We need a handheld three-axis camera gimbal for wedding and documentary shooters who work alone with full-frame reflex cameras. They want steady footage one-handed and focus control from the same hand. Rigs run from 0.5 to 3.2 kg, and the body reaches up to 80 mm from its tripod thread toward the grip side. All three axes should turn without end, at 180 deg/s. Balancing a new lens has to work without tools, and if someone forgets to tighten the camera down, it must not slide out.

Keep it under 1.4 kg with batteries, under 500 mm tall upright without camera, and no thicker than 50 mm where the hand closes. It runs on 18650 cells (18.4 x 65 mm) that users swap and charge outside. I want 12 hours on a charge with a balanced rig; budget 1.5 W for that. It should also feed the camera 8 V at 2 A and talk to it over USB. Expect 2 g jolts with the full load, and 100 N from a clumsy thumb on the focus control. Use is in dry weather, 0 to 40 °C. Camera thread and tripod socket are both 1/4-20 UNC, and the camera should move straight onto 501PL-type video heads (dovetail 50 mm wide, 10 mm thick, 60° flanks).

We plan 50,000 a year and need to build it for about 200 dollars. We assemble and test here and have our own machine shop. Around us are suppliers for sheet metal, all the usual casting and moulding, composites, forging, extrusion, sintering, springs, coatings and circuit boards, so pick what suits.

The designer's answer:

**What the motors and joints must carry**

The full rig weighs 3.2 kg, so a 2 g jolt puts 63 N on the camera mount. The motors don't lift that weight if the camera's centre of mass lies on all three axes. They only accelerate the rig and cover the balance error.

I take 80 mm as the rig's radius of gyration: 3.2 x 0.08² = 0.020 kg m², or about 0.03 about the pan axis with the arms. Reaching 180 deg/s (3.14 rad/s) in 0.3 s takes 0.03 x 10.5 = 0.32 N m. A balance error of 2 mm adds 0.06 N m, on the pan axis too when the handle is held level. I need about 0.38 N m on the worst axis.

A geared motor would be smaller, but its backlash shows in the picture and its friction passes the hand's shake to the camera. I choose direct drive with a flat outer-rotor motor: 24 slots, 28 poles, 4.9 ohm, 0.3 N m/A.

**Cells in a hand-sized tube**

Two cells hold 2 x 3.7 V x 2 Ah = 14.8 Wh, which is 9.9 h at 1.5 W. Three hold 22.2 Wh, or 14.8 h. In line, three cells would add about 130 mm of handle and bring the height to some 570 mm. In a triangle they fit a 40.2 mm circle. An insulating liner and a thin aluminium grip bring the outside to 44.5 mm, or 45.5 at the knurls.

Three flat cells give 9.8 V, of which a three-phase bridge can use about 0.87, or 8.5 V. At 1.5 A and full speed the motor needs 1.5 x 4.9 + 0.94 = 8.3 V, for 0.45 N m. With the copper 60 K hotter its resistance is about 6.05 ohm, the current falls to 1.25 A and the torque to 0.37 N m. That falls just short of 0.38, so hot motors on flat cells get up to speed a little more slowly.

**Where the axes go**

From the hand upward the order is pan, roll, tilt. The roll motor stands behind the camera and the tilt motor beside it. A yoke that holds the camera on both sides would be stiffer, but it needs a second arm and bearing, and it covers the camera's far side. I carry the platform from one side. The plate's centre line is 90.5 mm from the tilt arm, and the clamp takes 2.5 of that, so the camera has 88 mm.

The arms are 22 x 11.5 mm. A square-cornered pan arm would be 43 mm longer than a cranked one, about 29 g, so I crank it at 52°. The roll arm is cranked at 59°, so that the tilt arm's foot swings past it at its lowest setting.

With the handle held level, a 2 g jolt bends the pan arm's slide with about 11 N m, links included. At the cable's hole the section modulus is about 250 mm³, so the stress is 44 MPa. 6061-T6 yields at about 275 MPa. Stiffness matters more: I estimate that the camera sinks 1.6 mm through the pan arm and 0.9 mm through the roll arm, to be tested. Side pockets and cable channel stay shallow and don't meet, which keeps torsional stiffness.

Milled from solid, the pan arm would need a 1.2 kg block for about 160 g of bar. At 50,000 a year and a 200 dollar target, I forge the arms near shape and mill them.

**One motor, three times**

All axes share one module, so its pieces run at 150,000 a year. Two 6801 bearings sit 18.9 mm apart in a turned carrier, both seats cut in one chucking. With the handle level, the pan bearings see 3.2 x 9.81 x 0.160 = 5.0 N m from the camera, about 6.3 with the links, so up to 355 N on one bearing with its share of the weight. Their static rating is about 1 kN: a factor of about 2.8 at rest and 1.4 at 2 g.

The air gap is 0.3 mm, so I want no play. A nut draws both inner rings onto a spacer ground 0.01 mm shorter than the carrier's waist less the bearings' end play. Shaft and spacer are 7075. A steel spacer would shift against the aluminium carrier by 13.8 mm x 12e-6 x 40 K = 0.007 mm, most of that preload.

The roll and tilt housings are identical A380 die castings, milled only at the mouth, the carrier's seat and the arm's bay, and drilled. The pan motor sits in a turned neck that closes the handle. Aluminium rotor cups hold steel flux rings. I fit no rubbing seals, because their drag would disturb the balance: a 0.4 mm running gap suits dry weather.

**Sliding to balance**

Each arm slides between its rotor and a die-cast cover. A thumbscrew pushes an extruded shoe into a V-groove in the arm's side and wedges the arm down onto the rotor. A boss in the cover's roof runs in a recess and ends the travel: 44 mm at pan, 36 at roll, 50.5 at tilt.

The camera plate is extruded to the 501PL section and moves 35 mm fore and aft. A sprung jaw grips one flank, and a lever on an M4 bolt tightens it. A spring-loaded pin carries a peg that runs in a lane under the plate, so a loose plate stops at the lane's end until the pin is pushed. A slotted camera screw would need a coin, so its head carries a folding ring, sawn 3 mm thick from an extruded section. It slides over the head and turns stiffly on a spring pin, so that it stays flat inside the plate. It reaches 10.4 mm from the screw's axis, where the plate's bay leaves at least 11. The platform is extruded and milled. Its three M3 foot screws take 63 N x 90.5 mm = 5.7 N m, about 200 N on each upper screw, or 300 N on the lower one with the camera upside down.

**Current through endless joints**

A five-way slip ring sits in each hollow shaft: two 2 A ways for supply, two for return, one for data. The harness makes a rolling loop under each slide. In the pan and roll arms it then follows a covered channel to the next motor's driver board; from the tilt arm it passes straight into the platform. Holes on its way pass the plug and are lined afterwards with split sleeves or grommets.

Three motors at peak draw 3.9 A from flat cells, and the outlets up to 2.4 A more: about 1.8 A for 8 V and 0.6 A for USB's 5 V at 1 A. The rail carries 4 A. Switching the outlets off above that would cut the camera's supply in the middle of a shot, so the controller holds the motors to what the outlets leave.

**Handle and assembly**

The control housing is a hollow extrusion with lobes for three tie rods. They draw it against the pan motor, and the cell cage builds up on the same rods. The focus wheel turns on two 686 bearings whose centres are 6 mm apart. A 100 N press at 22 mm off its axis puts 370 N on each, near the static limit for that size.

I build the motors first, then the handle. Its leads have service loops and plug in through the panel's opening, which closes last. Then come pan arm, roll motor, roll arm, tilt motor and platform. The panel and the side, wire and slot covers are held by double-sided tape and peel off for service; motor caps and sensor cover are screwed on. The grip unscrews for the cells.

**Against the brief**

- Rig of 0.5 to 3.2 kg: to be tested. At the roll slide's outer stop the plate's centre is still 14.5 mm past the roll axis, so the heaviest rig balances only if its mass lies a few millimetres toward the grip side, as a camera's usually does. For one that doesn't, the roll slide needs more outward travel, and with it a higher roll axis.
- Steady one-handed footage, with focus from the same hand: the wheel's centre is 38 mm above the grip; reach and steadiness to be tested.
- 80 mm camera side: met, 88 mm.
- Endless axes: met by calculation except for tilt at its lowest settings, and to be tested with heavy rigs. With the roll axis 3 mm lower, the tilt motor would clear the pan clamp by only 0.9 mm at the roll slide's outer stop, while both arms together may yield 1.6 + 0.9 = 2.5 mm. The pan arm carries the axis high enough for 0.9 + 3 = 3.9 mm, which leaves 1.4 mm under load. With the tilt slide near its lowest stop, only part of the plate's travel may be used: at both stops the plate's rear corner swings at √(93² + 82²) = 124 mm, and the roll clamp begins at 120. The roll arm must carry the tilt axis over 4 mm further forward, or the buyer must agree to the shorter travel.
- 180 deg/s: met by calculation; hot motors on flat cells take slightly longer than 0.3 s to reach it, and so do quick starts on several axes at once while the 8 V outlet is fully used.
- Mass under 1.4 kg: missed. Handle 510 g, pan link 361, roll link 351 and tilt link 362 make 1.58 kg, 13 % over. Magnesium is a third lighter than aluminium, so some 550 g of pieces would have to change, at a higher price and with softer arms. Will the buyer pay for that, or accept 1.58 kg?
- Height under 500 mm: met, 445 mm with the platform level and the tilt slide at its top.
- Grip under 50 mm: met, 45.5 mm.
- 12 h at 1.5 W: 14.8 h from fresh cells with the outlets idle; cold and aged cells to be tested.
- Swappable 18650 cells: met, the guides give an 18.4 mm cell 0.3 mm of play, and contact and spring 65 mm between them.
- 8 V at 2 A: met by calculation. The outlet's 1.8 A, USB's 0.6 and the electronics' 0.1 leave the motors 4 - 2.5 = 1.5 A, enough for one at its peak of 1.3 A. The controller holds them to that, which slows quick starts on several axes at once. USB to the camera: provided, to be tested.
- 2 g jolts: bearings and pan arm hold by calculation; to be tested on the whole gimbal.
- 100 N on the focus wheel: 370 N on a bearing rated at about 440 N static, to be tested. If the races dent, the bearings must sit further apart.
- Tool-free balancing: met for the three slides, the plate and the camera on it. Shifting the camera on its plate, which low tilt settings can call for, takes a turn of the camera screw by its folding ring, with the plate taken off.
- Retained plate, 1/4-20 threads and 501PL dovetail: met. The peg stands 1.8 mm deep in a lane closed at both ends, the threads are 6.35 mm with 1.27 mm pitch, and the plate is 50 x 10 mm with 60° flanks.
- Dry use, 0 to 40 °C: driver temperature to be tested. Rain and fine dust can enter the running gaps.
- 200 dollars at 50,000 a year: not costed; the pieces and assembly must be priced before release. The shared motor module, die castings, forged arms and extruded platform parts serve it.

The model below weighs 1.58 kg and has no magnesium pieces. I hold back its release until it is priced and the buyer has answered on the mass and the tilt settings.

design.py (build123d, millimetres) builds the pieces and their assembly, and ends with product, the parts list, where each made piece names the folder of its shop programs. Its other words: bodies: what moves as one, the first standing still; joins: how the copies of a body hold; joints: a tree, each at 0 in the pose drawn; after: joints that move first; holds_by: the pair that keeps a setting, or hand, or load; loose: taken away before the rest moves; stops: copies that meet at the end of a range; followers: pushed along until they touch; springs: their two ends; cables: drawn only; order: each copy with the way it comes from, and how far; show: about six seconds of the product at work; stands: false if it is held, hung or bolted down; mounted: what a wall, door or bench holds; comes_out: pulls right out; carries: the load of its use; yearly: how many are made in a year; spec: the ratings, loads, sizes and flows of such a product; aside: pushed off its place meanwhile; drives: what moves each axis; tools: tool points with their payload. Part 1 of 4:

FILE: design.py
from functools import cache
from math import cos, hypot, radians, sin, tan

from build123d import *


# ---------------------------------------------------------------- pose
REST_AT = (-200, 0, 21.85)  # centre of the base
HANDLE_YAW, HANDLE_RISE, HANDLE_SPIN = -19, 12.9, 74.4
PAN_ANGLE, ROLL_ANGLE, TILT_ANGLE = -75, 77.5, 158  # each rotor against its housing

# ---------------------------------------------------------------- motor module: z = 0 at the housing's mouth, rotor on +z
CUP_D, CUP_TOP = 48, 20.5
RUN_GAP = 0.4  # between cup and housing
CUP_ROOF = 15.5  # underside of the cup's lid
FLUX_D = (44, 46)  # inside, outside
MAGNET_D, POLES = 41.6, 28
MAGNET_PLAY = 0.1  # leaves room for glue in the flux ring once that is plated and pressed in
STATOR_D, STATOR_BORE, SLOTS = 41, 24, 24
STACK_Z, END_TURN = (-0.5, 12.5), 1.8  # the laminations, and how far the coils stand out
KEY_W, KEY_DEPTH = 2.5, 0.6  # the stator's key
BEARING = (12, 21, 5)  # 6801: bore, outside, width
BEARING_Z = (-6.9, 12)  # underside of each
BEARING_SEAT, JOURNAL = BEARING[1] + 0.02, BEARING[0] - 0.02  # slip fits, so that nothing is pressed in through the balls
END_PLAY, PRELOAD = 0.07, 0.01  # of a pair of bearings, gauged before they are fitted; how much further the nut draws them
INNER_RING_Z = (BEARING_Z[0] + END_PLAY + PRELOAD, BEARING_Z[1])
# The nut tightens both inner rings on this spacer. It is ground in steps of 0.005, and the one that is shorter
# than the carrier's waist by end play and preload is fitted: bore, outside, length
SPACER = (12.1, 14.2, INNER_RING_Z[1] - INNER_RING_Z[0] - BEARING[2])
CARRIER_TOP = BEARING_Z[1] + BEARING[2]
CARRIER_WAIST, CARRIER_SHOULDER = BEARING[1] - 1.6, 1.5  # bore and length of the shoulder behind each bearing
NOTCH_W = 9  # between the screws of the carrier's flange; the phase leads pass through one
FLANGE_SEAT, FLANGE_D, FLANGE_Z = 37, 36.94, (-8.8, -4.8)  # the carrier's pilot
SHAFT_BORE, SHAFT_SHOULDER, SHAFT_END = 8.5, 14, -12
SHAFT_FLANGE, SHAFT_RELIEF = (35, 1.6), (10.9, 1.5)  # across, long
SHAFT_PILOT, SHAFT_SCREW_R, SHAFT_ANGLES = 25, 15, range(30, 360, 60)  # the flange is centred in the cup and screwed to it
FLUX_PRESS = 0.08  # interference in the cup
SHAFT_PITCH, SHAFT_THREAD_Z = 0.75, (-9.5, -7.1)
NUT_AF, NUT_H = 14, 2.5
ENCODER_RING = (10.5, 19, 2.5)  # bore, outside, width
ANGLE_SENSOR_R = 9  # under the ring's rim, where its field turns between 44 and 58 mT
CAPSULE_D, CAPSULE_TOP, STUB_D, STUB_PROUD = 8.4, 6, 4.5, 0.6  # slip ring
PLUG_SLOT = (7.8, 1.8)  # across the driver board's centre hole, for the slip ring's plug
CASE_D, CASE_H, CASE_EDGE = 49, 13.5, 0.4
CASE_BORE, CASE_FLOOR = 46.6, -7.8
CASE_DRAFT, CORE_DRAFT, CAST_R = 1.5, 3, 0.8  # of the die castings
CAST_BORE = (46, 45.2)  # as cast, at the mouth and at the floor
CORED_RING = (39.4, -10.3)  # inside and floor of the groove round the carrier's seat, which keeps the casting's walls even
WEB_Z, WEB_HOLE = -11.8, 20  # the housing's floor, from below
BOLT_R = 16
TIE_ANGLES, CARRIER_ANGLES = (0, 120, 240), (60, 180, 300)  # tie rods or cap screws; carrier screws
LEAD_ANGLE, LEAD_HOLE = 90, 5.2  # passes the phase leads with their plug
DRIVER_D, DRIVER_Z, POST_D = 39.6, -12.4, 5.2
DRIVER_SCREW_R, DRIVER_ANGLES = 16.5, (30, 150, 270)
BOARD_T = 1
LUG_W, LUG_REACH = 25, 47  # the housing's lug, which takes the arm's tongue
TONGUE_END, TONGUE_R = 26.5, 4
LUG_SCREWS, LUG_SCREW_Y, LUG_TAP = (31.5, 42), 8.3, 6.5
WIRE_HOLE_AT, WIRE_HOLE = 35, 7.5  # every hole on a harness's way passes its plug
HARNESS_BORE, LEAD_BORE, SLEEVE_GRIP = 4.5, 3, 0.1  # of the split sleeves that line those holes afterwards
CAP_D, CAP_H, CAP_EDGE = 45.4, 3.7, 0.8
CAP_WALL, CAP_SINK, CAP_BOSS = 1.2, 0.2, 6.4

# ---------------------------------------------------------------- balance clamp: z = 0 on the rotor's face, the arm slides along x
CLAMP_D, CLAMP_L, CLAMP_H = 47.6, 36, 14
CLAMP_FLAT, CLAMP_EDGE = 22.5, 0.3
CLAMP_SCREWS = (27, 29)  # along and across the slide
SLIDE_PLAY = 0.1
STOP_D, STOP_H, STOP_X = 5, 1.2, 2  # the boss that ends the slide's travel
SHOE_L, SHOE_T, SHOE_BAY_L, SHOE_CLEAR = 12.8, 3, 13.4, 0.4
LEG_POCKET = ((-10.4, 10.4), (-20.8, -12.4))  # in the leg that has no thumbscrew
BOSS_CORE_D, BOSS_CORES = 4.4, [(-6.4, 18.4), (6.4, 18.4)]  # either side of the thumbscrew's thread
KNOB_D, KNOB_L = 11, 10.5
LOBES, LOBES_FROM = 5, 3.5
STUD_COLLAR = (7.5, 1.8)  # across, long
STUD_THREAD, STUD_SHANK = 10.8, (3.55, 7)

# ---------------------------------------------------------------- arms
ARM_W, ARM_T, EDGE = 22, 11.5, 0.5
BEND_R, NOSE_R = 9, 18  # inside radius of both bends; radius of the nose
GROOVE_Z, GROOVE_DEPTH = 6.5, 1.8  # V-groove in each side of a slide
RECESS_W, RECESS_DEPTH = 12, 1.4  # for the clamp's stop
RIBS, RIB_W, RIB_LEAN = 4, 1.8, 30
RIMS = (1.4, 2.2)  # outer, inner
POCKET_DEPTHS, POCKET_R = (1.5, 4), 1.6  # at the bends, between them
POCKET_RUN = (8.5, 4.5)  # how far the pockets run past each bend
COVER_W, COVER_T = 12, 1.2  # wire cover
# Pockets and channel are shallow, and the slot ends before the crank, which keeps the arms stiff in torsion.
CHANNEL_W, CHANNEL_DEPTH = 4.5, 2.5
SLOT_W, SLOT_DEPTH = 10, 7  # room for the harness's loop under a slide
STRIP, STRIP_R = (36, 12, 0.8), 3  # slot cover
# Nose, knee and leg lie along the slide, as do the ends of groove, slot and strip; rise is the height of the next axis.
# Crank is the first bend's angle, and deep is where the deep pockets begin along it.
# Window is the run from the hole between slot and channel to the first bend
# At the roll slide's outer stop the tilt motor still passes over the pan clamp, so that roll is endless at every setting.
PAN_ARM = dict(nose=28, knee=-80, crank=52, leg=-134, rise=145, travel=(-9, 35), groove=-53, slot=15, strip=-71, deep=10.5, window=6)
# The roll arm's crank is the steeper one, so that the tilt arm's foot swings past it at the lowest setting
ROLL_ARM = dict(nose=27, knee=-75, crank=59, leg=-104, rise=134, travel=(-4, 32), groove=-41, slot=12, strip=None, deep=9.5, window=17.5)
TILT_ARM = dict(nose=19, travel=(-12.5, 38), groove=-47, slot=17.5, strip=-77)
DROP = 59.5  # from the tilt axis to the camera's base
FOOT_TOP, FOOT_REAR, FOOT_R = -59, -37, 10  # the tilt arm's foot
FOOT_POCKET, FOOT_POCKET_DEPTH = ((-76.5, -61), (-28.5, -16.8)), 9.8  # behind the platform
TICK_DEPTH, ARM_TICKS, ARM_TICK_PITCH = 0.2, (-44, 6), 2

# ---------------------------------------------------------------- platform: z = 0 on the plate's pads, x forward, y = 0 on its centre line
PLATE_X, PLATE_TRAVEL = (-72, 40), (-21, 14)
PLATE_W, PLATE_TOP_W, PLATE_T = 50, 44, 10  # 501PL video dovetail
DOVETAIL, DOVETAIL_LAND = 60, 1
PLATE_CHAMFER = (4, 2.5)  # along and across each corner: leads the plate into the clamp and past its jaw
PLATE_TICK_PITCH, PLATE_TICK_ZERO = 5, 33
PAD, PAD_R, PAD_PROUD, PAD_Y = (96, 11, 1), 4, 0.5, 11.5
CAMERA_SCREW_X = 15.5
CAMERA_SLOT_X, CAMERA_SLOT_W = (-58, 18), 6.6
HEAD_BAY, PLATE_WEB = (-20.5, 14.5), -4.2  # the room for the camera screw's head, and its roof
PLATE_FLUTES, PLATE_SKIN = ((HEAD_BAY[0], -8), (8, HEAD_BAY[1])), -2.4  # deeper and longer along its sides
LEAD_IN = 30  # the ramp at the plate's rear that pushes the safety peg aside
CLIP_BAY = (10.5, -2)  # width, floor
QUARTER_INCH, QUARTER_PITCH = 6.35, 1.27  # 1/4-20 UNC
BASE_X, BASE_Y = (-56, 18), (-30, 36)
BASE_BOTTOM, WALL_TOP = -19, -5.3
WAIST_X, WAIST_Y = (-43.5, 6), 34  # the sunk stretch of the side wall
REACH = 90.5  # from the tilt arm to the plate's centre line: 88 clear of the clamp, for the grip side of a full-frame reflex camera
BRIDGE_X = (FOOT_REAR, ARM_W / 2)
FOOT_TAP, SENSOR_TAP, SENSOR_COVER_TAP, SUPPORT_TAP = 6.5, 4.4, 6.5, 12  # depths of tapped holes
FOOT_SCREWS = [(-13, -5.5), (-13, -14.5), (-32.3, -6)]  # x, z
BASE_WINDOW, WINDOW_R = ((-46, 15), (-22.7, 21)), 4.2
BASE_POCKETS = [((-4, 15.5), (17, 32)), ((-45.5, -33.7), (17, 32)), ((-54, -47.5), (-27.5, 0)),
                ((-35, -16.5), (-33, -25.5)), ((-9.5, 9), (-33, -25.5))]  # in its underside
CORNER_R, BASE_SKIN = 3.2, 1.6  # of those pockets
SENSOR_BAY, SENSOR_CEILING, SENSOR_SEAT = ((-34.5, 8.5), (-83, -35)), -7.1, 6.5  # a seat in each corner
SENSOR_Z, SENSOR_WIRE_Z, SENSOR_COVER_T = -11, -13, 1.5
SENSOR_SCREWS = [(x, y) for x in (-31, 5) for y in (-38.5, -79.5)]
SENSOR_COVER_SCREWS = [(-23, -86), (-13, -32)]
CAMERA_PORT, POWER_PORT, POWER_PORT_D = (-24, -68), (-13, -72), 7  # the camera's USB and 8 V outlets
PORT_POST, PORT_POSTS = 3.5, [(CAMERA_PORT[0] - 1.6, CAMERA_PORT[1]), POWER_PORT]  # back the board behind each outlet, clear of its legs
LOCK_X, LOCK_Z = -19, -14
JAW_L, JAW_Y, JAW_Z = 22, (10.5, 28.5), (-18, -11.7)  # its tail runs under a roof, which keeps it from tipping
JAW_OPENS, JAW_CLOSES, JAW_NECK, JAW_WALL = 1.2, 2, 23, 2  # its travel each way from a plate of true width
LEVER_D, LEVER_L, LEVER_REACH, BLADE_T = 10, 13, 16.5, 8
LEVER_POCKET = (7.3, 2.4)  # pushed in, the lever leaves its bolt's hexagon and can be set to clear the camera
LEVER_SPRING = (5.5, 0.5, 10)  # outside, wire, fitted
LOCK_ANGLE, WING_ANGLE = 41, 185  # where lever and wing knob stand when tight
WINGS, WING_REACH, WING_W, WING_T, WING_HUB = 3, 11, 3.5, 6, 10
SUPPORT_COLLAR = (4.3, 8, 7)  # bore, outside, length
HEX_BOLT = (7, 2.8, 20)  # ISO 4017 M4: across flats, head, length
PIN_X, PIN_Z, PIN_HEAD = -50, -14.3, (9, 3)  # safety pin
PIN_D, PIN_END, PIN_TRAVEL = 5, 14, 3
PEG_D, PEG_Y, PEG_TOP = 2, 20.5, -8.2
PIN_SPRING = (4.5, 0.5, 11)  # outside, wire, fitted
SUPPORT_T, SUPPORT_W, SUPPORT_STEM = 4, 40, 25
SUPPORT_Z, SUPPORT_SCREW_Z, SUPPORT_TRAVEL = (-36.8, 3), -5, 25

# ---------------------------------------------------------------- handle: z = 0 at the base, panel toward -x, wheel toward +y
GRIP_D, KNURL_D = 44.5, 45.5
BASE_TOP, COLLAR_Z, GRIP_TOP = 22.5, 103.5, 125
GRIP_BORE, BASE_BORE = 42.4, 38
LINER = (41.2, 41.8)  # insulates the grip from the cells, and rides on their guides
BASE_ROOM, BASE_FLOOR = 43, 3
BASE_THREAD, GRIP_THREAD, GRIP_PITCH, THREAD_L = 42, 43, 1, 8
BUSH_D, BUSH_PRESS, BUSH_HEAD, BUSH_Z = 10, 0.06, 13, (0.1, 7)  # knurled, and pressed in from inside
RING_H = 1.3
HOUSING_D, HOUSING_TOP = 44.8, 201
PAN_Z, NECK_D, NECK_TAPER = 222.5, 48.5, 4
NECK_ROOM = (45, -18.5)  # round the driver board: across, and its lower end in the motor's frame
HOUSING_FOOT, HOUSING_BORE, HOUSING_FLATS = 115, 39.8, (-15, 17.3)
SPIGOT = (42, 1.5)  # that centres the neck
RAIL_W, RAIL_END, RAIL_RIB, MAIN_SCREWS = 3.8, 7.5, 1.2, (141, 183)
ROD_LOBE, ROD_WEB = 5.2, 2.4
HUB_RIB = 5  # takes the screws of the wheel's hub
MAIN_X, MAIN_Y, MAIN_Z = 1.5, (-16.8, 13), (126, 196)  # main board
FACE_X, FACE_TOP = -17.6, 200  # the flat that carries the panel
PANEL_W, PANEL_END = 23.4, 143
PANEL_T, PANEL_LEDGE = 1.4, 1.4
DIAL_Z, DIAL_D, DIAL_TEETH = 145.8, 19.4, 40
BUTTON_Z, BUTTON_Y, BUTTON_D = 160, 6.8, 5.4
STICK_Z, STICK_WELL, STICK_CAP_D = 172.6, 17, 14.4
DISPLAY_Z, WINDOW, PANE_R = 192.2, (12.4, 17.4), 2
PANE_T, PANE_SINK, PANE_LEDGE = 0.5, 0.4, 1  # the window lies in a rebate of the panel
KEYS_X, SWITCH_H = -11, 1.6  # button board
PANEL_BOSSES = [(135.6, 0), (160, 0), (183, -7), (183, 7)]
# Panel and side cover fit their seats closely, so each is fed from behind, and keeps the stub of its sprue there.
SPRUE_D, SPRUE_DRAFT, SPRUE_HOLE = 1.8, 1, 2.8  # at its root; the panel's stub ends over a hole in the button board
PANEL_SPRUE, SIDE_SPRUE = (183, 0), (0, 158)
SIDE_Z, SIDE_W = (133, 193), 22  # side cover
SIDE_FLOOR, SIDE_WALL, SIDE_RIM = -18.6, 1.2, 1.8
POWER_Z, PORT_Z, PORT = 170.5, 184.5, (8.8, 11)
PORT_SEAT, PORT_FLANGE, PORT_WALL = (0.8, 2), 1.1, 1  # the cap's plug and flange begin at these heights
PORT_TAB, NAIL_GAP = (5, 1.5, 0.8), 3.5  # wide, long, over the seat
WHEEL_Z, WHEEL_Y, WHEEL_D, WHEEL_H = 163, 23, 48.5, 10.5
FLUTES, FLUTE_R, FLUTE_DEPTH = 12, 7, 1.1
WHEEL_BORE, WHEEL_FLOOR = 44.3, 1.3
HUB_D, HUB_Y, HUB_WAIST = 15, (17, 28), 11.5
HUB_SEAT, HUB_FLANGE, HUB_SCREW_R = 21.2, (29, 2), 12
DRAG_RING, DRAG_Y, DRAG_GROOVE = (15, 1.5), 26, (15.4, 2)  # a greased O-ring on the hub brakes the wheel
WHEEL_SKIRT, SKIRT_Y = (18, 20.2), 23.8  # bore, outside
WHEEL_BEARING, SPINDLE_END = (6, 13, 5), 31  # 686
CELL_D, CELL_L = 18.4, 65  # 18650 cells
CELL_R, CELL_ANGLES = 10.9, (60, 180, 300)
CONTACT_H, CELL_SPRING = 1.4, (7, 0.8, 6)  # spring: outside, wire, fitted
CAGE_D, PILLAR_L, ROD_L = 40.8, 70, 112
ROD_NUT = (5, 2)  # across flats, high; draws the pan motor onto the control housing, metal to metal
TAP_WIRE_X = 8  # the wire that senses the lower link between the cells
GUIDE_H, GUIDE_WALL, GUIDE_FLOOR = 10, 1.2, 1.2
GUIDE_FLAT = CAGE_D / 2 - 0.6  # takes the gate, whose vestige then stays clear of the grip's liner
# Each contact lies sunk in a slot that only a cell's plus button enters: a cell put in the wrong way round closes no circuit.
GUARD_H, GUARD_SLOT = 2, 7.8
CAGE_TOP = HOUSING_FOOT - ROD_NUT[1] - BOARD_T
CAGE_BOTTOM = CAGE_TOP - PILLAR_L - 2 * GUIDE_FLOOR

FROM_FLOOR = (Align.CENTER, Align.CENTER, Align.MIN)
FROM_TOP = (Align.CENTER, Align.CENTER, Align.MAX)


# ================================================================ sketch helpers
def polar(radius, angle):
    return radius * cos(radians(angle)), radius * sin(radians(angle))


def around(radius, angles):
    return [polar(radius, angle) for angle in angles]


def corners(points):
    """The edges' ends round an outline. A third value on a point is a corner radius, or a chamfer if it is negative."""
    for before, point, after in zip(points[-1:] + points[:-1], points, points[1:] + points[:1]):
        here, size = Vector(*point[:2]), point[2] if len(point) > 2 else 0
        back, ahead = ((Vector(*other[:2]) - here).normalized() for other in (before, after))
        half = radians(back.get_angle(ahead) / 2)
        run = size / tan(half) if size > 0 else -size
        crown = [here + (back + ahead).normalized() * (size / sin(half) - size)] if size > 0 else []
        yield [here + back * run, *crown, here + ahead * run] if size else [here]


def outline(points):
    """A face in the XY plane from its corners."""
    turns, edges = list(corners(points)), []
    for turn, following in zip(turns, turns[1:] + turns[:1]):
        if len(turn) > 1:
            edges.append(Edge.make_three_point_arc(*turn) if len(turn) == 3 else Edge.make_line(*turn))
        if (following[0] - turn[-1]).length > 1e-6:
            edges.append(Edge.make_line(turn[-1], following[0]))
    face = Face(Wire(edges))
    return face if face.normal_at().Z > 0 else -face


def oblong(xs, ys, radius=0):
    return outline([(xs[0], ys[0], radius), (xs[1], ys[0], radius), (xs[1], ys[1], radius), (xs[0], ys[1], radius)])


def beyond(y):
    """What a flat at that y takes off a round piece."""
    return oblong((-y, y), (y, 2 * y))


def annulus(inner, outer):
    return Face(Wire.make_circle(outer / 2), [Wire.make_circle(inner / 2)])


def span(size, centre=0):
    return centre - size / 2, centre + size / 2


def at_height(z, face):
    return face.moved(Location((0, 0, z)))


def half_section(points):
    """A profile of (radius, z) corners, ready to revolve about z."""
    return outline(points).moved(Plane.XZ.location)


def vee(start, end, depth, up):
    """A 90 degree groove between two points of a face whose normal is up."""
    start, end, up = Vector(start), Vector(end), Vector(up)
    side = up.cross(end - start).normalized() * (depth + 0.5)
    return Solid.extrude(Face(Wire.make_polygon([start - up * depth, start + up * 0.5 + side, start + up * 0.5 - side])), end - start)


def countersunk(size):
    """Radii of the clearance hole and of the ISO 10642 head, and the cone's angle."""
    return {2: 2.2, 2.5: 2.7, 3: 3.2}[size] / 2, 1.12 * size, None, 90


def turned(points):
    with BuildPart() as part:
        revolve(half_section(points), Axis.Z)
    return part.part


def ring(bore, outside, height):
    return turned([(bore / 2, 0), (outside / 2, 0), (outside / 2, height), (bore / 2, height)])


# ================================================================ motor module
CARRIER_RELIEF = (BEARING_Z[0] + BEARING[2] + CARRIER_SHOULDER, BEARING_Z[1] - CARRIER_SHOULDER)
CARRIER_PROFILE = [
    (BEARING_SEAT / 2, FLANGE_Z[0], -0.5), (FLANGE_D / 2, FLANGE_Z[0], -0.3), (FLANGE_D / 2, FLANGE_Z[1], -0.3), (STATOR_BORE / 2 + 1, FLANGE_Z[1]),
    (STATOR_BORE / 2 + 1, STACK_Z[0]), (STATOR_BORE / 2 - 0.02, STACK_Z[0]),
    (STATOR_BORE / 2 - 0.02, CARRIER_TOP, -0.3), (BEARING_SEAT / 2, CARRIER_TOP, -0.3),
    (BEARING_SEAT / 2, BEARING_Z[1]), (CARRIER_WAIST / 2, BEARING_Z[1]), (CARRIER_WAIST / 2, CARRIER_RELIEF[1]),
    (BEARING_SEAT / 2, CARRIER_RELIEF[1]), (BEARING_SEAT / 2, CARRIER_RELIEF[0]), (CARRIER_WAIST / 2, CARRIER_RELIEF[0]),
    (CARRIER_WAIST / 2, BEARING_Z[0] + BEARING[2]), (BEARING_SEAT / 2, BEARING_Z[0] + BEARING[2])]
SHAFT_TOP, SHAFT_SEAT_Z, PILOT_Z = CUP_TOP - 0.1, CUP_TOP - 0.1 - SHAFT_FLANGE[1], CARRIER_TOP + 0.5
CUP_PROFILE = [
    (FLUX_D[1] / 2, RUN_GAP, -0.3), (CUP_D / 2, RUN_GAP, -0.2), (CUP_D / 2, CUP_TOP, -0.3), (SHAFT_FLANGE[0] / 2 + 0.1, CUP_TOP),
    (SHAFT_FLANGE[0] / 2 + 0.1, SHAFT_SEAT_Z), (SHAFT_PILOT / 2, SHAFT_SEAT_Z, -0.3), (SHAFT_PILOT / 2, CUP_ROOF),
    (FLUX_D[0] / 2, CUP_ROOF), (FLUX_D[0] / 2, STACK_Z[1]), (FLUX_D[1] / 2, STACK_Z[1])]
FLUX_PROFILE = [(FLUX_D[0] / 2, STACK_Z[0], -0.3), ((FLUX_D[1] + FLUX_PRESS) / 2, STACK_Z[0]),
                ((FLUX_D[1] + FLUX_PRESS) / 2, STACK_Z[1], -0.3), (FLUX_D[0] / 2, STACK_Z[1])]
SHAFT_PROFILE = [
    (SHAFT_BORE / 2, SHAFT_END, -0.2), (ENCODER_RING[0] / 2 - 0.02, SHAFT_END, -0.3), (ENCODER_RING[0] / 2 - 0.02, SHAFT_END + ENCODER_RING[2]),
    (JOURNAL / 2, SHAFT_END + ENCODER_RING[2], -0.5), (JOURNAL / 2, SHAFT_THREAD_Z[1]), (SHAFT_RELIEF[0] / 2, SHAFT_THREAD_Z[1]),
    (SHAFT_RELIEF[0] / 2, SHAFT_THREAD_Z[1] + SHAFT_RELIEF[1]), (JOURNAL / 2, SHAFT_THREAD_Z[1] + SHAFT_RELIEF[1]), (JOURNAL / 2, CARRIER_TOP),
    (SHAFT_SHOULDER / 2, CARRIER_TOP), (SHAFT_SHOULDER / 2, PILOT_Z, 0.3), (SHAFT_PILOT / 2 - 0.02, PILOT_Z, -0.3),
    (SHAFT_PILOT / 2 - 0.02, SHAFT_SEAT_Z), (SHAFT_FLANGE[0] / 2, SHAFT_SEAT_Z, -0.3),
    (SHAFT_FLANGE[0] / 2, SHAFT_TOP), (SHAFT_BORE / 2, SHAFT_TOP, -0.5)]
SPACER_PROFILE = [(SPACER[0] / 2, 0), (SPACER[1] / 2, 0), (SPACER[1] / 2, SPACER[2]), (SPACER[0] / 2, SPACER[2], -0.3)]
CARRIER_SEAT = [(FLANGE_SEAT / 2, CASE_FLOOR, -0.3), (FLANGE_SEAT / 2, FLANGE_Z[0]), (WEB_HOLE / 2, FLANGE_Z[0])]
CORED_GROOVE = [(CAST_BORE[1] / 2 - 0.15, CORED_RING[1], CAST_R), (CORED_RING[0] / 2 + 0.15, CORED_RING[1], CAST_R), (CORED_RING[0] / 2, CASE_FLOOR)]
FLUX_RELIEF = STACK_Z[0] - 0.5  # the housing is bored this deep to clear the flux ring
CASE_INSIDE = [(0, 0), (CASE_BORE / 2, 0), (CASE_BORE / 2, FLUX_RELIEF), (CAST_BORE[0] / 2, FLUX_RELIEF), (CAST_BORE[1] / 2, CASE_FLOOR), *CORED_GROOVE,
               *CARRIER_SEAT, (WEB_HOLE / 2, -CASE_H), (0, -CASE_H)]
NECK_FOOT = HOUSING_TOP - PAN_Z
NECK_PROFILE = [
    (SPIGOT[0] / 2 + 0.03, NECK_FOOT, -0.3), (HOUSING_D / 2 + 0.2, NECK_FOOT),
    (NECK_D / 2, NECK_FOOT + NECK_TAPER, 6), (NECK_D / 2, 0, -0.2), (CASE_BORE / 2, 0),
    (CASE_BORE / 2, CASE_FLOOR), *CARRIER_SEAT, (WEB_HOLE / 2, -CASE_H), (NECK_ROOM[0] / 2, -CASE_H),
    (NECK_ROOM[0] / 2, NECK_ROOM[1]), (SPIGOT[0] / 2 + 0.03, NECK_ROOM[1])]
CLAMP_HOLES = [(x, y) for x in span(CLAMP_SCREWS[0]) for y in span(CLAMP_SCREWS[1])]
LUG_HOLES = [(-x, y) for x in LUG_SCREWS for y in (-LUG_SCREW_Y, LUG_SCREW_Y)]


def keyway():
    return oblong((STACK_Z[0] + 1, CARRIER_TOP + 3), span(KEY_W),
                  KEY_W / 2).moved(Plane((STATOR_BORE / 2 - KEY_DEPTH, 0, 0), (0, 0, 1), (1, 0, 0)).location)


def flange_notches():
    with BuildSketch() as sketch:
        with PolarLocations(0, len(TIE_ANGLES + CARRIER_ANGLES), LEAD_ANGLE):
            add(oblong((BOLT_R - LEAD_HOLE / 2, FLANGE_D / 2 + 3), span(NOTCH_W), 3.2))
    return sketch.sketch


def make_stator_carrier():
    with BuildPart() as part:
        revolve(half_section(CARRIER_PROFILE), Axis.Z)
        with Locations(*around(BOLT_R, TIE_ANGLES + CARRIER_ANGLES)):
            Hole(2.5 / 2)
        extrude(at_height(FLANGE_Z[0], flange_notches()), FLANGE_Z[1] - FLANGE_Z[0], mode=Mode.SUBTRACT)
        extrude(keyway(), 2, mode=Mode.SUBTRACT)
    return part.part


def make_rotor_cup():
    with BuildPart() as part:
        revolve(half_section(CUP_PROFILE), Axis.Z)
        with Locations(*around(SHAFT_SCREW_R, SHAFT_ANGLES)):
            Hole(2 / 2)
        with Locations(*CLAMP_HOLES):
            Hole(3 / 2)
    return part.part


def make_flux_ring():
    return turned(FLUX_PROFILE)


def make_motor_shaft():
    with BuildPart() as part:
        revolve(half_section(SHAFT_PROFILE), Axis.Z)
        with Locations(*[(x, y, SHAFT_TOP) for x, y in around(SHAFT_SCREW_R, SHAFT_ANGLES)]):
            CounterSinkHole(*countersunk(2))
    return part.part


def make_bearing_spacer():
    return turned(SPACER_PROFILE)


@cache
def lobed_disc(diameter, angles, radius, lobe, corner):
    """A disc into whose rim round-ended lobes reach, their ends centred at that radius."""
    with BuildSketch() as sketch:
        Circle(diameter / 2)
        with Locations(*[Rot(0, 0, angle) * Pos(radius + 5, 0) for angle in angles]):
            SlotCenterToCenter(10, lobe, mode=Mode.SUBTRACT)
        fillet([v for v in sketch.vertices() if abs(hypot(v.X, v.Y) - diameter / 2) < 1e-3], corner)
    return sketch.sketch


def driver_bay():
    """The room for a driver board, between three posts."""
    return lobed_disc(DRIVER_D + 0.8, TIE_ANGLES, BOLT_R, POST_D, 1.6)


def driver_relief():
    """The same, less the three seats on which the board lies."""
    return lobed_disc(DRIVER_D + 0.8, TIE_ANGLES + DRIVER_ANGLES, BOLT_R, POST_D, 1.6)


@cache
def driver_room():
    with BuildPart() as part:
        extrude(at_height(-CASE_H, driver_bay()), CASE_H + DRIVER_Z, dir=(0, 0, 1))
        extrude(at_height(DRIVER_Z, driver_relief()), WEB_Z - DRIVER_Z, dir=(0, 0, 1))
    return part.part


@cache
def motor_web_cuts():
    """The board's bay and the holes in the web, alike in neck and housings"""
    with BuildPart() as part:
        add(driver_room())
        for diameter, points in ((2.7, around(BOLT_R, TIE_ANGLES + CARRIER_ANGLES)),
                                 (2, around(DRIVER_SCREW_R, DRIVER_ANGLES)), (LEAD_HOLE, [polar(BOLT_R, LEAD_ANGLE)])):
            with Locations(*[(x, y, -CASE_H) for x, y in points]):
                Cylinder(diameter / 2, CASE_H + CASE_FLOOR, align=FROM_FLOOR)
        with Locations(*[(x, y, WEB_Z) for x, y in around(BOLT_R, CARRIER_ANGLES)]):
            Cone(2.8, 1.35, 1.45, align=FROM_FLOOR)
    return part.part


def make_pan_neck():
    with BuildPart() as part:
        revolve(half_section(NECK_PROFILE), Axis.Z)
        add(motor_web_cuts(), mode=Mode.SUBTRACT)
    return part.part


@cache
def keyhole(diameter, inset=0):
    """The outline of a motor housing or cap, with its lug toward -x."""
    with BuildSketch() as sketch:
        Circle(diameter / 2 - inset)
        add(oblong((inset - LUG_REACH, 0), span(LUG_W - 2 * inset), 1.6))
        fillet([v for v in sketch.vertices() if -diameter / 2 < v.X < -10], 6.5 + inset)
    return sketch.sketch


def tongue_bay():
    return oblong((-LUG_REACH - 10, 0.1 - TONGUE_END), span(ARM_W + SLIDE_PLAY), TONGUE_R)


def housing_shell():
    with BuildPart() as part:
        extrude(keyhole(CASE_D), -CASE_H, taper=CASE_DRAFT)
        chamfer(part.edges().group_by(Axis.Z)[0], CASE_EDGE)
    return part.part


def make_motor_housing():
    with BuildPart() as part:
        add(housing_shell())
        revolve(half_section(CASE_INSIDE), Axis.Z, mode=Mode.SUBTRACT)
        extrude(tongue_bay(), -ARM_T, mode=Mode.SUBTRACT)
        add(motor_web_cuts(), mode=Mode.SUBTRACT)
        with Locations(*LUG_HOLES):
            Hole(2.7 / 2)
        with Locations((-WIRE_HOLE_AT, 0)):
            Hole(WIRE_HOLE / 2)
    return part.part


@cache
def cap_hollow():
    with BuildPart() as part:
        extrude(keyhole(CAP_D, CAP_WALL), CAP_H - CAP_WALL, dir=(0, 0, 1), taper=1)
        with Locations(*around(BOLT_R, TIE_ANGLES)):
            Cone(CAP_BOSS / 2 - 0.2, CAP_BOSS / 2, CAP_H, align=FROM_FLOOR, mode=Mode.SUBTRACT)
        fillet(part.edges().group_by(Axis.Z)[-1], 0.4)
    return part.part


def make_motor_cap():
    """z = 0 on its rim, the crown on +z."""
    with BuildPart() as part:
        extrude(keyhole(CAP_D), CAP_H, taper=1)
        fillet(part.edges().group_by(Axis.Z)[-1], CAP_EDGE)
        add(cap_hollow(), mode=Mode.SUBTRACT)
        with Locations(*[(x, y, CAP_H) for x, y in around(BOLT_R, TIE_ANGLES)]):
            CounterSinkHole(2.7 / 2, 2.8 + CAP_SINK, None, 90)
    return part.part


def make_driver_board():
    """Parts on +z, which faces the cap."""
    with BuildPart() as part:
        extrude(lobed_disc(DRIVER_D, TIE_ANGLES, BOLT_R, POST_D + 0.8, 1.3), BOARD_T, dir=(0, 0, 1))
        Hole(STUB_D / 2 + 0.05)
        with BuildSketch():
            SlotOverall(*PLUG_SLOT, rotation=90)
        extrude(amount=BOARD_T, mode=Mode.SUBTRACT)
        with Locations(*around(DRIVER_SCREW_R, [-angle for angle in DRIVER_ANGLES])):
            Hole(1.1)
        with Locations(polar(BOLT_R, -LEAD_ANGLE)):
            Hole(LEAD_HOLE / 2)
    return part.part


def make_stator_core():
    with BuildPart() as part:
        with BuildSketch(Plane.XY.offset(STACK_Z[0])):
            Circle(STATOR_D / 2)
            Circle(STATOR_D / 2 - 0.8, mode=Mode.SUBTRACT)
            with PolarLocations(STATOR_D / 2, SLOTS, 180 / SLOTS):
                Rectangle(3, 1.4, mode=Mode.SUBTRACT)
            with PolarLocations(STATOR_D / 2 - 4, SLOTS):
                Rectangle(7, 1.6)
            Circle(STATOR_BORE / 2 + 1.6)
            Circle(STATOR_BORE / 2, mode=Mode.SUBTRACT)
        extrude(amount=STACK_Z[1] - STACK_Z[0])
        with Locations((STATOR_BORE / 2 + 0.1, 0, STACK_Z[1])):
            Box(2 * KEY_DEPTH, KEY_W - 0.1, 10, align=FROM_TOP)
    return part.part


def make_stator_winding():
    low, high, reach = STACK_Z[0] - END_TURN, STACK_Z[1] + END_TURN, (STATOR_BORE / 2 + 2.2, STATOR_D / 2 - 1.1)
    with BuildPart() as coil:
        extrude(oblong(span(3.5), (low, high), 1.5).moved(Plane.YZ.offset(reach[0]).location), reach[1] - reach[0])
        extrude(oblong(span(1.6), STACK_Z).moved(Plane.YZ.offset(reach[0]).location), reach[1] - reach[0], mode=Mode.SUBTRACT)
    with BuildPart() as part:
        with PolarLocations(0, SLOTS):
            add(coil.part)
        revolve(half_section([(BOLT_R - 1, low - 0.3), (BOLT_R + 1, low - 0.3), (BOLT_R + 1, low + 0.5), (BOLT_R - 1, low + 0.5)]), Axis.Z)
    return part.part


def make_magnet_ring():
    with BuildPart() as part:
        with BuildSketch(Plane.XY.offset(STACK_Z[0])):
            Circle((FLUX_D[0] - MAGNET_PLAY) / 2)
            Circle(MAGNET_D / 2, mode=Mode.SUBTRACT)
            with PolarLocations(MAGNET_D / 2, POLES):
                Rectangle(1.8, 0.8, mode=Mode.SUBTRACT)
        extrude(amount=STACK_Z[1] - STACK_Z[0])
    return part.part


def hexagon_nut(thread, flats, height):
    rim, bevel = 0.6 * flats, 0.055 * flats
    with BuildPart() as part:
        with BuildSketch():
            RegularPolygon(flats / 2, 6, major_radius=False)
        extrude(amount=height)
        revolve(half_section([(thread / 2, 0), (flats / 2, 0), (rim, bevel), (rim, height - bevel), (flats / 2, height), (thread / 2, height)]),
                Axis.Z, mode=Mode.INTERSECT)
    return part.part


def make_shaft_nut():
    return hexagon_nut(BEARING[0], NUT_AF, NUT_H)


def make_slip_ring_capsule():
    return turned([(STUB_D / 2 + 0.05, SHAFT_END), (CAPSULE_D / 2, SHAFT_END), (CAPSULE_D / 2, CAPSULE_TOP, -0.4),
                   (0, CAPSULE_TOP), (0, CAPSULE_TOP - 2), (STUB_D / 2 + 0.05, CAPSULE_TOP - 2)])


def make_slip_ring_stub():
    return turned([(0, DRIVER_Z - STUB_PROUD), (STUB_D / 2, DRIVER_Z - STUB_PROUD), (STUB_D / 2, CAPSULE_TOP - 2.05), (0, CAPSULE_TOP - 2.05)])


# ================================================================ balance clamp
SLIDE_W, SLIDE_H = ARM_W + SLIDE_PLAY, ARM_T + SLIDE_PLAY
STUD_TIP = ARM_W / 2 + SHOE_T
SHOE_FACE, SHOE_NOSE, SHOE_EDGES = SHOE_T - SHOE_CLEAR, 0.6, (SHOE_CLEAR - GROOVE_Z, SLIDE_H - GROOVE_Z)
SHOE_SECTION = [(SHOE_EDGES[0], 0), (SHOE_EDGES[1], 0), (SHOE_EDGES[1], SHOE_FACE), (GROOVE_DEPTH, SHOE_FACE),
                (SHOE_NOSE - SHOE_CLEAR, SHOE_T + GROOVE_DEPTH - SHOE_NOSE), (-SHOE_NOSE, SHOE_T + GROOVE_DEPTH - SHOE_NOSE),
                (-GROOVE_DEPTH - SHOE_CLEAR, SHOE_FACE), (SHOE_EDGES[0], SHOE_FACE)]
STUD_PROFILE = [(0, 0), (2, 0, -0.5), (2, STUD_THREAD - 1), (STUD_SHANK[0] / 2, STUD_THREAD - 0.8),
                (STUD_SHANK[0] / 2, STUD_THREAD), (STUD_COLLAR[0] / 2, STUD_THREAD, 0.5),
                (STUD_COLLAR[0] / 2, STUD_THREAD + STUD_COLLAR[1], 0.5), (STUD_SHANK[0] / 2, STUD_THREAD + STUD_COLLAR[1]),
                (STUD_SHANK[0] / 2, STUD_THREAD + STUD_COLLAR[1] + STUD_SHANK[1], -0.3), (0, STUD_THREAD + STUD_COLLAR[1] + STUD_SHANK[1])]
KNOB_BORE = (3.5, STUD_SHANK[1] + 0.5)
KNOB_PROFILE = [(KNOB_BORE[0] / 2, 0, -0.3), (KNOB_D / 2, 0, -0.4), (KNOB_D / 2, KNOB_L, -0.6),
                (0, KNOB_L), (0, KNOB_BORE[1] + 1.05), (KNOB_BORE[0] / 2, KNOB_BORE[1])]
LOBED_PROFILE = [(KNOB_BORE[0] / 2, 0, -0.3), (KNOB_D / 2 + 0.5, 0, -0.6),
                 (KNOB_D / 2 + 0.5, KNOB_L + 0.5, -1.5), (0, KNOB_L + 0.5), *KNOB_PROFILE[-2:]]
LOBE_CUT = (2.6, KNOB_D / 2 + 1.4)  # radius of a hollow, and of its centre


@cache
def clamp_plan():
    with BuildSketch() as sketch:
        Circle(CLAMP_D / 2)
        add(oblong(span(CLAMP_L), (-CLAMP_FLAT, CLAMP_D)), mode=Mode.INTERSECT)
    return sketch.sketch


def shoe_bay():
    return oblong(span(SHOE_BAY_L), (0, STUD_TIP + 1), 1.6)


def leg_pockets():
    with BuildSketch() as sketch:
        add(oblong(*LEG_POCKET, CORNER_R))
        with Locations(*BOSS_CORES):
            Circle(BOSS_CORE_D / 2)
    return sketch.sketch


def leg_cores():
    with BuildPart() as part:
        extrude(leg_pockets(), SLIDE_H, taper=CORE_DRAFT)
        fillet(part.edges().group_by(Axis.Z)[-1], CAST_R)
    return part.part


def clamp_shell():
    with BuildPart() as part:
        extrude(clamp_plan(), CLAMP_H, dir=(0, 0, 1), taper=CASE_DRAFT)
        chamfer(part.edges().group_by(Axis.Z)[-1], CLAMP_EDGE)
    return part.part


def make_clamp_cover():
    with BuildPart() as part:
        add(clamp_shell())
        add(leg_cores(), mode=Mode.SUBTRACT)
        for bay in (oblong(span(CLAMP_D), span(SLIDE_W)), shoe_bay()):
            extrude(bay, SLIDE_H, mode=Mode.SUBTRACT)
        with Locations((STOP_X, 0, SLIDE_H)):
            Cylinder(STOP_D / 2, STOP_H, align=FROM_TOP)
        with Locations(*[(x, y, CLAMP_H) for x, y in CLAMP_HOLES]):
            CounterSinkHole(*countersunk(3))
        with Locations(Plane((0, CLAMP_D / 2, GROOVE_Z), z_dir=(0, 1, 0))):
            Hole(4 / 2, CLAMP_D / 2 - STUD_TIP)
    return part.part


def make_clamp_shoe():
    """z = 0 on its back, the rib on +z. Its top bears on the cover's roof and its rib on the groove's lower flank,
    so that it wedges the arm down onto the rotor"""
    with BuildPart() as part:
        extrude(outline(SHOE_SECTION).moved(Plane.YZ.location), SHOE_L / 2, both=True)
    return part.part


def make_clamp_stud():
    return turned(STUD_PROFILE)


def make_round_knob():
    return turned(KNOB_PROFILE)


def make_lobed_knob():
    with BuildPart() as part:
        revolve(half_section(LOBED_PROFILE), Axis.Z)
        with Locations((0, 0, LOBES_FROM)), PolarLocations(LOBE_CUT[1], LOBES):
            Cylinder(LOBE_CUT[0], KNOB_L, align=FROM_FLOOR, mode=Mode.SUBTRACT)
    return part.part


# ================================================================ arms: x along the slide, z up from the rotor's face
def crank_line(arm, depth, start, end):
    """The corners (x, z, radius) of the line that runs depth below an arm's inner face, from x = start to z = end."""
    inward, radius = ARM_T - depth, BEND_R + depth
    knee, leg = arm["knee"] + inward * tan(radians(arm["crank"] / 2)), arm["leg"] - depth
    return [(start, inward), (knee, inward, radius), (leg, inward + (knee - leg) * tan(radians(arm["crank"])), radius), (leg, end)]


def crank_band(arm, depths, start, end):
    """The side view of what lies between two depths."""
    return outline(crank_line(arm, depths[0], start, end) + crank_line(arm, depths[1], start, end)[::-1])


def tongue_top(arm):
    return arm["rise"] - TONGUE_END


def crank_length(arm):
    return (arm["knee"] - arm["leg"] + ARM_T) / cos(radians(arm["crank"]))


def crank_plane(arm):
    """x up the crank from its outer knee, y toward its outer face."""
    return Pos(arm["knee"], 0) * Rot(0, 0, 180 - arm["crank"])


def rib_pockets(arm, deep):
    """The pockets in an arm's side; at the bends they run on, but shallow."""
    length, first, last = crank_length(arm), arm["knee"] + POCKET_RUN[0], crank_length(arm) * sin(radians(arm["crank"])) + POCKET_RUN[1]
    with BuildSketch() as sketch:
        add(crank_band(arm, (RIMS[1], ARM_T - RIMS[0]), 0, arm["rise"]))
        add(oblong((arm["leg"] - ARM_T, first), (0, last)), mode=Mode.INTERSECT)
        with Locations(*[crank_plane(arm) * Pos(length * k / (RIBS + 1), -ARM_T / 2) * Rot(0, 0, RIB_LEAN * (-1) ** k) for k in range(1, RIBS + 1)]):
            Rectangle(RIB_W, 2 * ARM_T, mode=Mode.SUBTRACT)
        if deep:
            add(oblong((arm["deep"], length - arm["deep"]), (-ARM_T, 0)).moved(crank_plane(arm)), mode=Mode.INTERSECT)
    with BuildSketch() as rounded:
        for face in sketch.faces():
            add(face.fillet_2d(POCKET_R, [v for v in face.vertices() if is_corner(face, v)]))
    return rounded.sketch


def is_corner(face, vertex):
    ways = [edge.tangent_at(end) for edge in face.edges() for end in (0, 1) if (edge.position_at(end) - Vector(vertex)).length < 1e-4]
    return abs(ways[0].dot(ways[1])) < 0.99


def stop_recess(arm):
    return oblong((STOP_X - STOP_D / 2 - arm["travel"][1], STOP_X + STOP_D / 2 - arm["travel"][0]), span(RECESS_W), 3.5)


def bend_start(arm):
    return arm["knee"] + (BEND_R + ARM_T) * tan(radians(arm["crank"] / 2))


def wire_window(arm):
    """Where the harness leaves the slot, through the arm."""
    return SENSOR_WIRE_Z - DROP if arm is TILT_ARM else bend_start(arm) + arm["window"]


def cover_start(arm):
    return wire_window(arm) + WIRE_HOLE


def wire_slot(arm):
    return oblong((wire_window(arm) - WIRE_HOLE / 2 - 0.5, arm["slot"]), span(SLOT_W), 4.2)


def strip_seat(arm):
    return oblong((arm["strip"] - 0.1, arm["strip"] + STRIP[0] + 0.1), span(STRIP[1] + 0.2), STRIP_R + 0.1)


def nose_plan(arm, length):
    """The slide from above, with its round nose."""
    with BuildSketch() as sketch:
        with Locations((arm["nose"] - NOSE_R, 0)):
            Circle(NOSE_R)
        add(oblong((-length, arm["nose"] - NOSE_R), span(2 * NOSE_R)))
    return sketch.sketch


def slide_cuts(arm):
    """What the three slides have alike: V-grooves, stop recess, wire slot and its window."""
    with BuildPart() as part:
        for side in (-1, 1):
            groove_end = Vector(arm["groove"], side * ARM_W / 2, GROOVE_Z)
            add(vee((arm["nose"] + 1, groove_end.Y, GROOVE_Z), groove_end, GROOVE_DEPTH, (0, side, 0)))
            add(Solid.make_cone(GROOVE_DEPTH + 0.48, 0, GROOVE_DEPTH + 0.48, Plane(groove_end + (0, side * 0.5, 0), z_dir=(0, -side, 0))))
        extrude(at_height(ARM_T, stop_recess(arm)), -RECESS_DEPTH)
        extrude(wire_slot(arm), SLOT_DEPTH)
        with Locations((wire_window(arm), 0)):
            Cylinder(WIRE_HOLE / 2, ARM_T, align=FROM_FLOOR)
        if arm["strip"]:
            extrude(strip_seat(arm), STRIP[2] + 0.1)
    return part.part


def seat_plan(arm, end):
    """The wire cover's seat from above, as far as that x."""
    return oblong((end, cover_start(arm)), span(COVER_W), 4.2)


def lug_face(arm):
    """The tongue's outer face, with the origin on the next motor's axis."""
    return Plane((arm["leg"] - ARM_T, 0, arm["rise"]), (0, 0, 1), (-1, 0, 0))


def cranked_arm(arm):
    top, side_view = tongue_top(arm), Plane.XZ.location
    with BuildPart() as channel:
        extrude(crank_band(arm, (-1, COVER_T), cover_start(arm) + 1, top + 1).moved(side_view), ARM_W, both=True)
        extrude(seat_plan(arm, arm["leg"] - 30), top + 2, mode=Mode.INTERSECT)
        extrude(crank_band(arm, (-0.5, CHANNEL_DEPTH), wire_window(arm), top + 1).moved(side_view), CHANNEL_W / 2, both=True)
    with BuildPart() as part:
        extrude(crank_band(arm, (0, ARM_T), arm["nose"] + 2, top + 2).moved(side_view), ARM_W / 2, both=True)
        chamfer(part.edges().group_by(Axis.Y)[0] + part.edges().group_by(Axis.Y)[-1], EDGE)
        extrude(nose_plan(arm, 200), top + 5, dir=(0, 0, 1), mode=Mode.INTERSECT)
        extrude(oblong(span(ARM_W + 0.02), (-20, top), TONGUE_R).moved(Plane.YZ.location), 200, both=True, mode=Mode.INTERSECT)
        for deep, depth in enumerate(POCKET_DEPTHS):
            for side in (-1, 1):
                extrude(rib_pockets(arm, deep).moved(Plane.XZ.offset(side * ARM_W / 2).location), depth, dir=(0, side, 0), mode=Mode.SUBTRACT)
        add(slide_cuts(arm), mode=Mode.SUBTRACT)
        add(channel.part, mode=Mode.SUBTRACT)
        with Locations(lug_face(arm)):
            with Locations(*LUG_HOLES):
                Hole(2.5 / 2, LUG_TAP)
            with Locations((-WIRE_HOLE_AT, 0)):
                Hole(WIRE_HOLE / 2, ARM_T)
    return part.part


def make_pan_arm():
    return cranked_arm(PAN_ARM)


def make_roll_arm():
    return cranked_arm(ROLL_ARM)


def cover_seat(arm):
    """Where a wire cover lies in its arm: its own x runs down the crank, z out of the inner face."""
    return Pos(arm["knee"], 0, 0) * Rot(0, arm["crank"], 0)


def wire_cover(arm):
    to_own = cover_seat(arm).inverse()
    with BuildPart() as part:
        extrude(crank_band(arm, (0.05, COVER_T - 0.05), cover_start(arm), tongue_top(arm) - 0.2).moved(to_own * Plane.XZ.location),
                COVER_W / 2 - 0.1, both=True)
        tip = oblong((arm["leg"] - 30, cover_start(arm) - 0.1), span(COVER_W - 0.1), 4.2)
        add(Solid.extrude(tip, (0, 0, arm["rise"])).moved(to_own), mode=Mode.INTERSECT)
    return part.part

def make_pan_wire_cover():
    return wire_cover(PAN_ARM)


def make_roll_wire_cover():
    return wire_cover(ROLL_ARM)


def make_slot_cover():
    with BuildPart() as part:
        extrude(oblong((0, STRIP[0]), span(STRIP[1]), STRIP_R), STRIP[2])
    return part.part


FOOT_BOTTOM = BASE_BOTTOM - DROP
FOOT_HOLES = [(z - DROP, x) for x, z in FOOT_SCREWS]
FOOT_EDGE = 0.4


def tilt_arm_plan():
    with BuildSketch() as sketch:
        add(outline([(FOOT_BOTTOM, ARM_W / 2, 1), (FOOT_BOTTOM, FOOT_REAR, FOOT_R), (FOOT_TOP, FOOT_REAR, 3), (FOOT_TOP, -ARM_W / 2, 3.2),
                     (TILT_ARM["nose"], -ARM_W / 2, 2), (TILT_ARM["nose"], ARM_W / 2, 2)]))
    return sketch.sketch


def arm_ticks():
    """Place and length of each tick of the tilt arm's scale."""
    return [(x, 3.5 if (x - ARM_TICKS[0]) % 10 == 0 else 2) for x in range(ARM_TICKS[0], ARM_TICKS[1] + 1, ARM_TICK_PITCH)]


def make_tilt_arm():
    with BuildPart() as part:
        extrude(tilt_arm_plan(), ARM_T, dir=(0, 0, 1))
        chamfer(part.edges().group_by(Axis.Z)[0] + part.edges().group_by(Axis.Z)[-1], FOOT_EDGE)
        add(slide_cuts(TILT_ARM), mode=Mode.SUBTRACT)
        add([vee((x, ARM_W / 2 + 1, ARM_T), (x, ARM_W / 2 - length, ARM_T), TICK_DEPTH, (0, 0, 1)) for x, length in arm_ticks()], mode=Mode.SUBTRACT)
        extrude(at_height(ARM_T, oblong(*FOOT_POCKET, CORNER_R)), -FOOT_POCKET_DEPTH, mode=Mode.SUBTRACT)
        with Locations(*[Plane((x, y, 0), z_dir=(0, 0, -1)) for x, y in FOOT_HOLES]):
            CounterSinkHole(*countersunk(3))
    return part.part


# ================================================================ platform
def flank(z, play=0):
    """Half the dovetail's width at that height."""
    return PLATE_W / 2 + play - (z + PLATE_T - DOVETAIL_LAND) / tan(radians(DOVETAIL))


FLANK_TOP = DOVETAIL_LAND - PLATE_T + (PLATE_W - PLATE_TOP_W) / 2 * tan(radians(DOVETAIL))
LANE = (PEG_Y - PIN_TRAVEL - 1.4, PEG_Y - 1.4, PEG_Y + 1.4, PEG_TOP + 0.4)  # open lane from, to; closed lane to; their roof
PLATE_SECTION = [(-PLATE_W / 2, -PLATE_T), (LANE[0], -PLATE_T), (LANE[0], LANE[3]), (LANE[1], LANE[3]),
                 (LANE[1], -PLATE_T), (PLATE_W / 2, -PLATE_T), (PLATE_W / 2, DOVETAIL_LAND - PLATE_T),
                 (PLATE_TOP_W / 2, FLANK_TOP), (PLATE_TOP_W / 2, -PAD_PROUD), (-PLATE_TOP_W / 2, -PAD_PROUD),
                 (-PLATE_TOP_W / 2, FLANK_TOP), (-PLATE_W / 2, DOVETAIL_LAND - PLATE_T)]
PLATFORM_SECTION = [
    (-REACH, BASE_BOTTOM), (BASE_Y[1], BASE_BOTTOM), (BASE_Y[1], WALL_TOP), (flank(WALL_TOP, 0.5), WALL_TOP),
    (PLATE_W / 2 + 0.5, DOVETAIL_LAND - PLATE_T), (PLATE_W / 2 + 0.5, -PLATE_T),
    (-PLATE_W / 2 - 0.05, -PLATE_T), (-PLATE_W / 2 - 0.05, DOVETAIL_LAND - PLATE_T), (-flank(WALL_TOP, 0.05), WALL_TOP), (BASE_Y[0], WALL_TOP),
    (-REACH + 9, WALL_TOP), (-REACH + 1, FOOT_TOP + DROP - 0.5), (-REACH, FOOT_TOP + DROP - 0.5)]
JAW_SECTION = [(JAW_Y[0], JAW_Z[0]), (JAW_Y[1], JAW_Z[0]), (JAW_Y[1], WALL_TOP), (flank(WALL_TOP), WALL_TOP),
               (PLATE_W / 2, DOVETAIL_LAND - PLATE_T), (PLATE_W / 2 + 0.1, -PLATE_T - 0.2), (JAW_NECK, -PLATE_T - 0.2),
               (JAW_NECK, JAW_Z[1], 0.4), (JAW_Y[0], JAW_Z[1], -0.5)]
JAW_FLOOR_Y, SENSOR_WIRE_DEPTH = JAW_Y[1] - STRIP[1] / 2, SENSOR_BAY[1][0] + REACH + 0.5
JAW_ROOM, JAW_ROOF = (JAW_Y[0] - JAW_CLOSES, JAW_Y[1] + JAW_OPENS), JAW_Z[1] + 0.05
JAW_SPRING_Z, JAW_SPRING_HOLE = sum(JAW_Z) / 2, (PIN_SPRING[0] + 0.2, PIN_SPRING[2] - JAW_CLOSES)  # across, deep
LEVER_Y, LEVER_BORE = JAW_Y[1] + HEX_BOLT[2] + LEVER_POCKET[1] - LEVER_L, 4.2
LEVER_PUSH = LEVER_Y - WAIST_Y
LEVER_SPRING_HOLE = (LEVER_SPRING[0] + 0.5, LEVER_SPRING[2] - LEVER_PUSH)  # across, deep
PIN_OUT, PIN_BORE_DEPTH, PEG_SEAT = BASE_Y[1] + PIN_TRAVEL + 0.3, BASE_Y[1] - PIN_END + PIN_SPRING[2], PEG_D - 0.02
PIN_PROFILE = [(0, PIN_END), (PIN_D / 2 - 0.06, PIN_END, -0.3), (PIN_D / 2 - 0.06, PIN_OUT), (PIN_HEAD[0] / 2, PIN_OUT),
               (PIN_HEAD[0] / 2, PIN_OUT + PIN_HEAD[1], 1.5), (0, PIN_OUT + PIN_HEAD[1])]
CAMERA_SHANK, CAMERA_HEAD, CAMERA_PROUD = 5.52, (12, 3.4), 4.5
SCREW_RING, SCREW_RING_Z = (3, 2.2, 10.4), PLATE_WEB - CAMERA_HEAD[1] / 2  # the camera screw's folding ring: thick, wide, reach
RING_PIN = (0.9, 1.5, 16)  # the spring pin on which it folds: bore, outside, length
CLIP_SEAT, CLIP_Z = 4, (CLIP_BAY[1] + 0.1, CLIP_BAY[1] + 0.85)  # DIN 6799 clip
CAMERA_SCREW_PROFILE = [(0, PLATE_WEB - CAMERA_HEAD[1]), (CAMERA_HEAD[0] / 2, PLATE_WEB - CAMERA_HEAD[1], 0.6),
                        (CAMERA_HEAD[0] / 2, PLATE_WEB, 0.4), (CAMERA_SHANK / 2, PLATE_WEB),
                        (CAMERA_SHANK / 2, CLIP_Z[0]), (CLIP_SEAT / 2, CLIP_Z[0]), (CLIP_SEAT / 2, CLIP_Z[1]), (CAMERA_SHANK / 2, CLIP_Z[1]),
                        (CAMERA_SHANK / 2, 0), (QUARTER_INCH / 2, 0), (QUARTER_INCH / 2, CAMERA_PROUD, -0.6), (0, CAMERA_PROUD)]


def along_x(section, start):
    return outline(section).moved(Plane.YZ.offset(start).location)


def platform_plan():
    (rear, front), (far, near), step = BASE_X, BASE_Y, BASE_Y[1] - WAIST_Y
    return outline([(BRIDGE_X[0], -REACH), (BRIDGE_X[1], -REACH), (BRIDGE_X[1], far, 4.2), (front, far, 2),
                    (front, near, 3), (WAIST_X[1] + step, near), (WAIST_X[1], WAIST_Y, 4.2),
                    (WAIST_X[0] + step, WAIST_Y, 4.2), (WAIST_X[0], near), (rear, near, 3), (rear, far, 3), (BRIDGE_X[0], far, 4.2)])


def base_window():
    """It leaves a block for the jaw's pocket."""
    ((rear, front), (far, near)), (left, right), end = BASE_WINDOW, span(JAW_L + 3.4 + 2 * JAW_WALL, LOCK_X), JAW_ROOM[0] - JAW_WALL
    return outline([(x, y, WINDOW_R) for x, y in ((rear, far), (front, far), (front, near), (right, near),
                                                  (right, end), (left, end), (left, near), (rear, near))])


def jaw_pocket():
    return oblong(span(JAW_L + 3.4, LOCK_X), JAW_ROOM, 1.6)


def jaw_bay():
    """Where the jaw's head stands through the pocket's roof."""
    return oblong(span(JAW_L + 3.4, LOCK_X), (JAW_NECK - JAW_CLOSES - 0.5, JAW_ROOM[1]), 1.6)


def jaw_floor_seat():
    """A slot cover closes the jaw's pocket."""
    return oblong(span(STRIP[0] + 0.2, LOCK_X), span(STRIP[1] + 0.2, JAW_FLOOR_Y), STRIP_R + 0.1)


def peg_slot():
    return oblong(span(PEG_D + 0.3, PIN_X), (PEG_Y - PIN_TRAVEL - PEG_D / 2, PEG_Y + PEG_D / 2), 1.1)


def sensor_cover_plan(play=0):
    (_, rear), (_, front) = SENSOR_COVER_SCREWS
    return oblong((BRIDGE_X[0] + 1.3 - play, BRIDGE_X[1] - 1.3 + play), (rear - 3.2 - play, front + 3.2 + play), 3 + play)
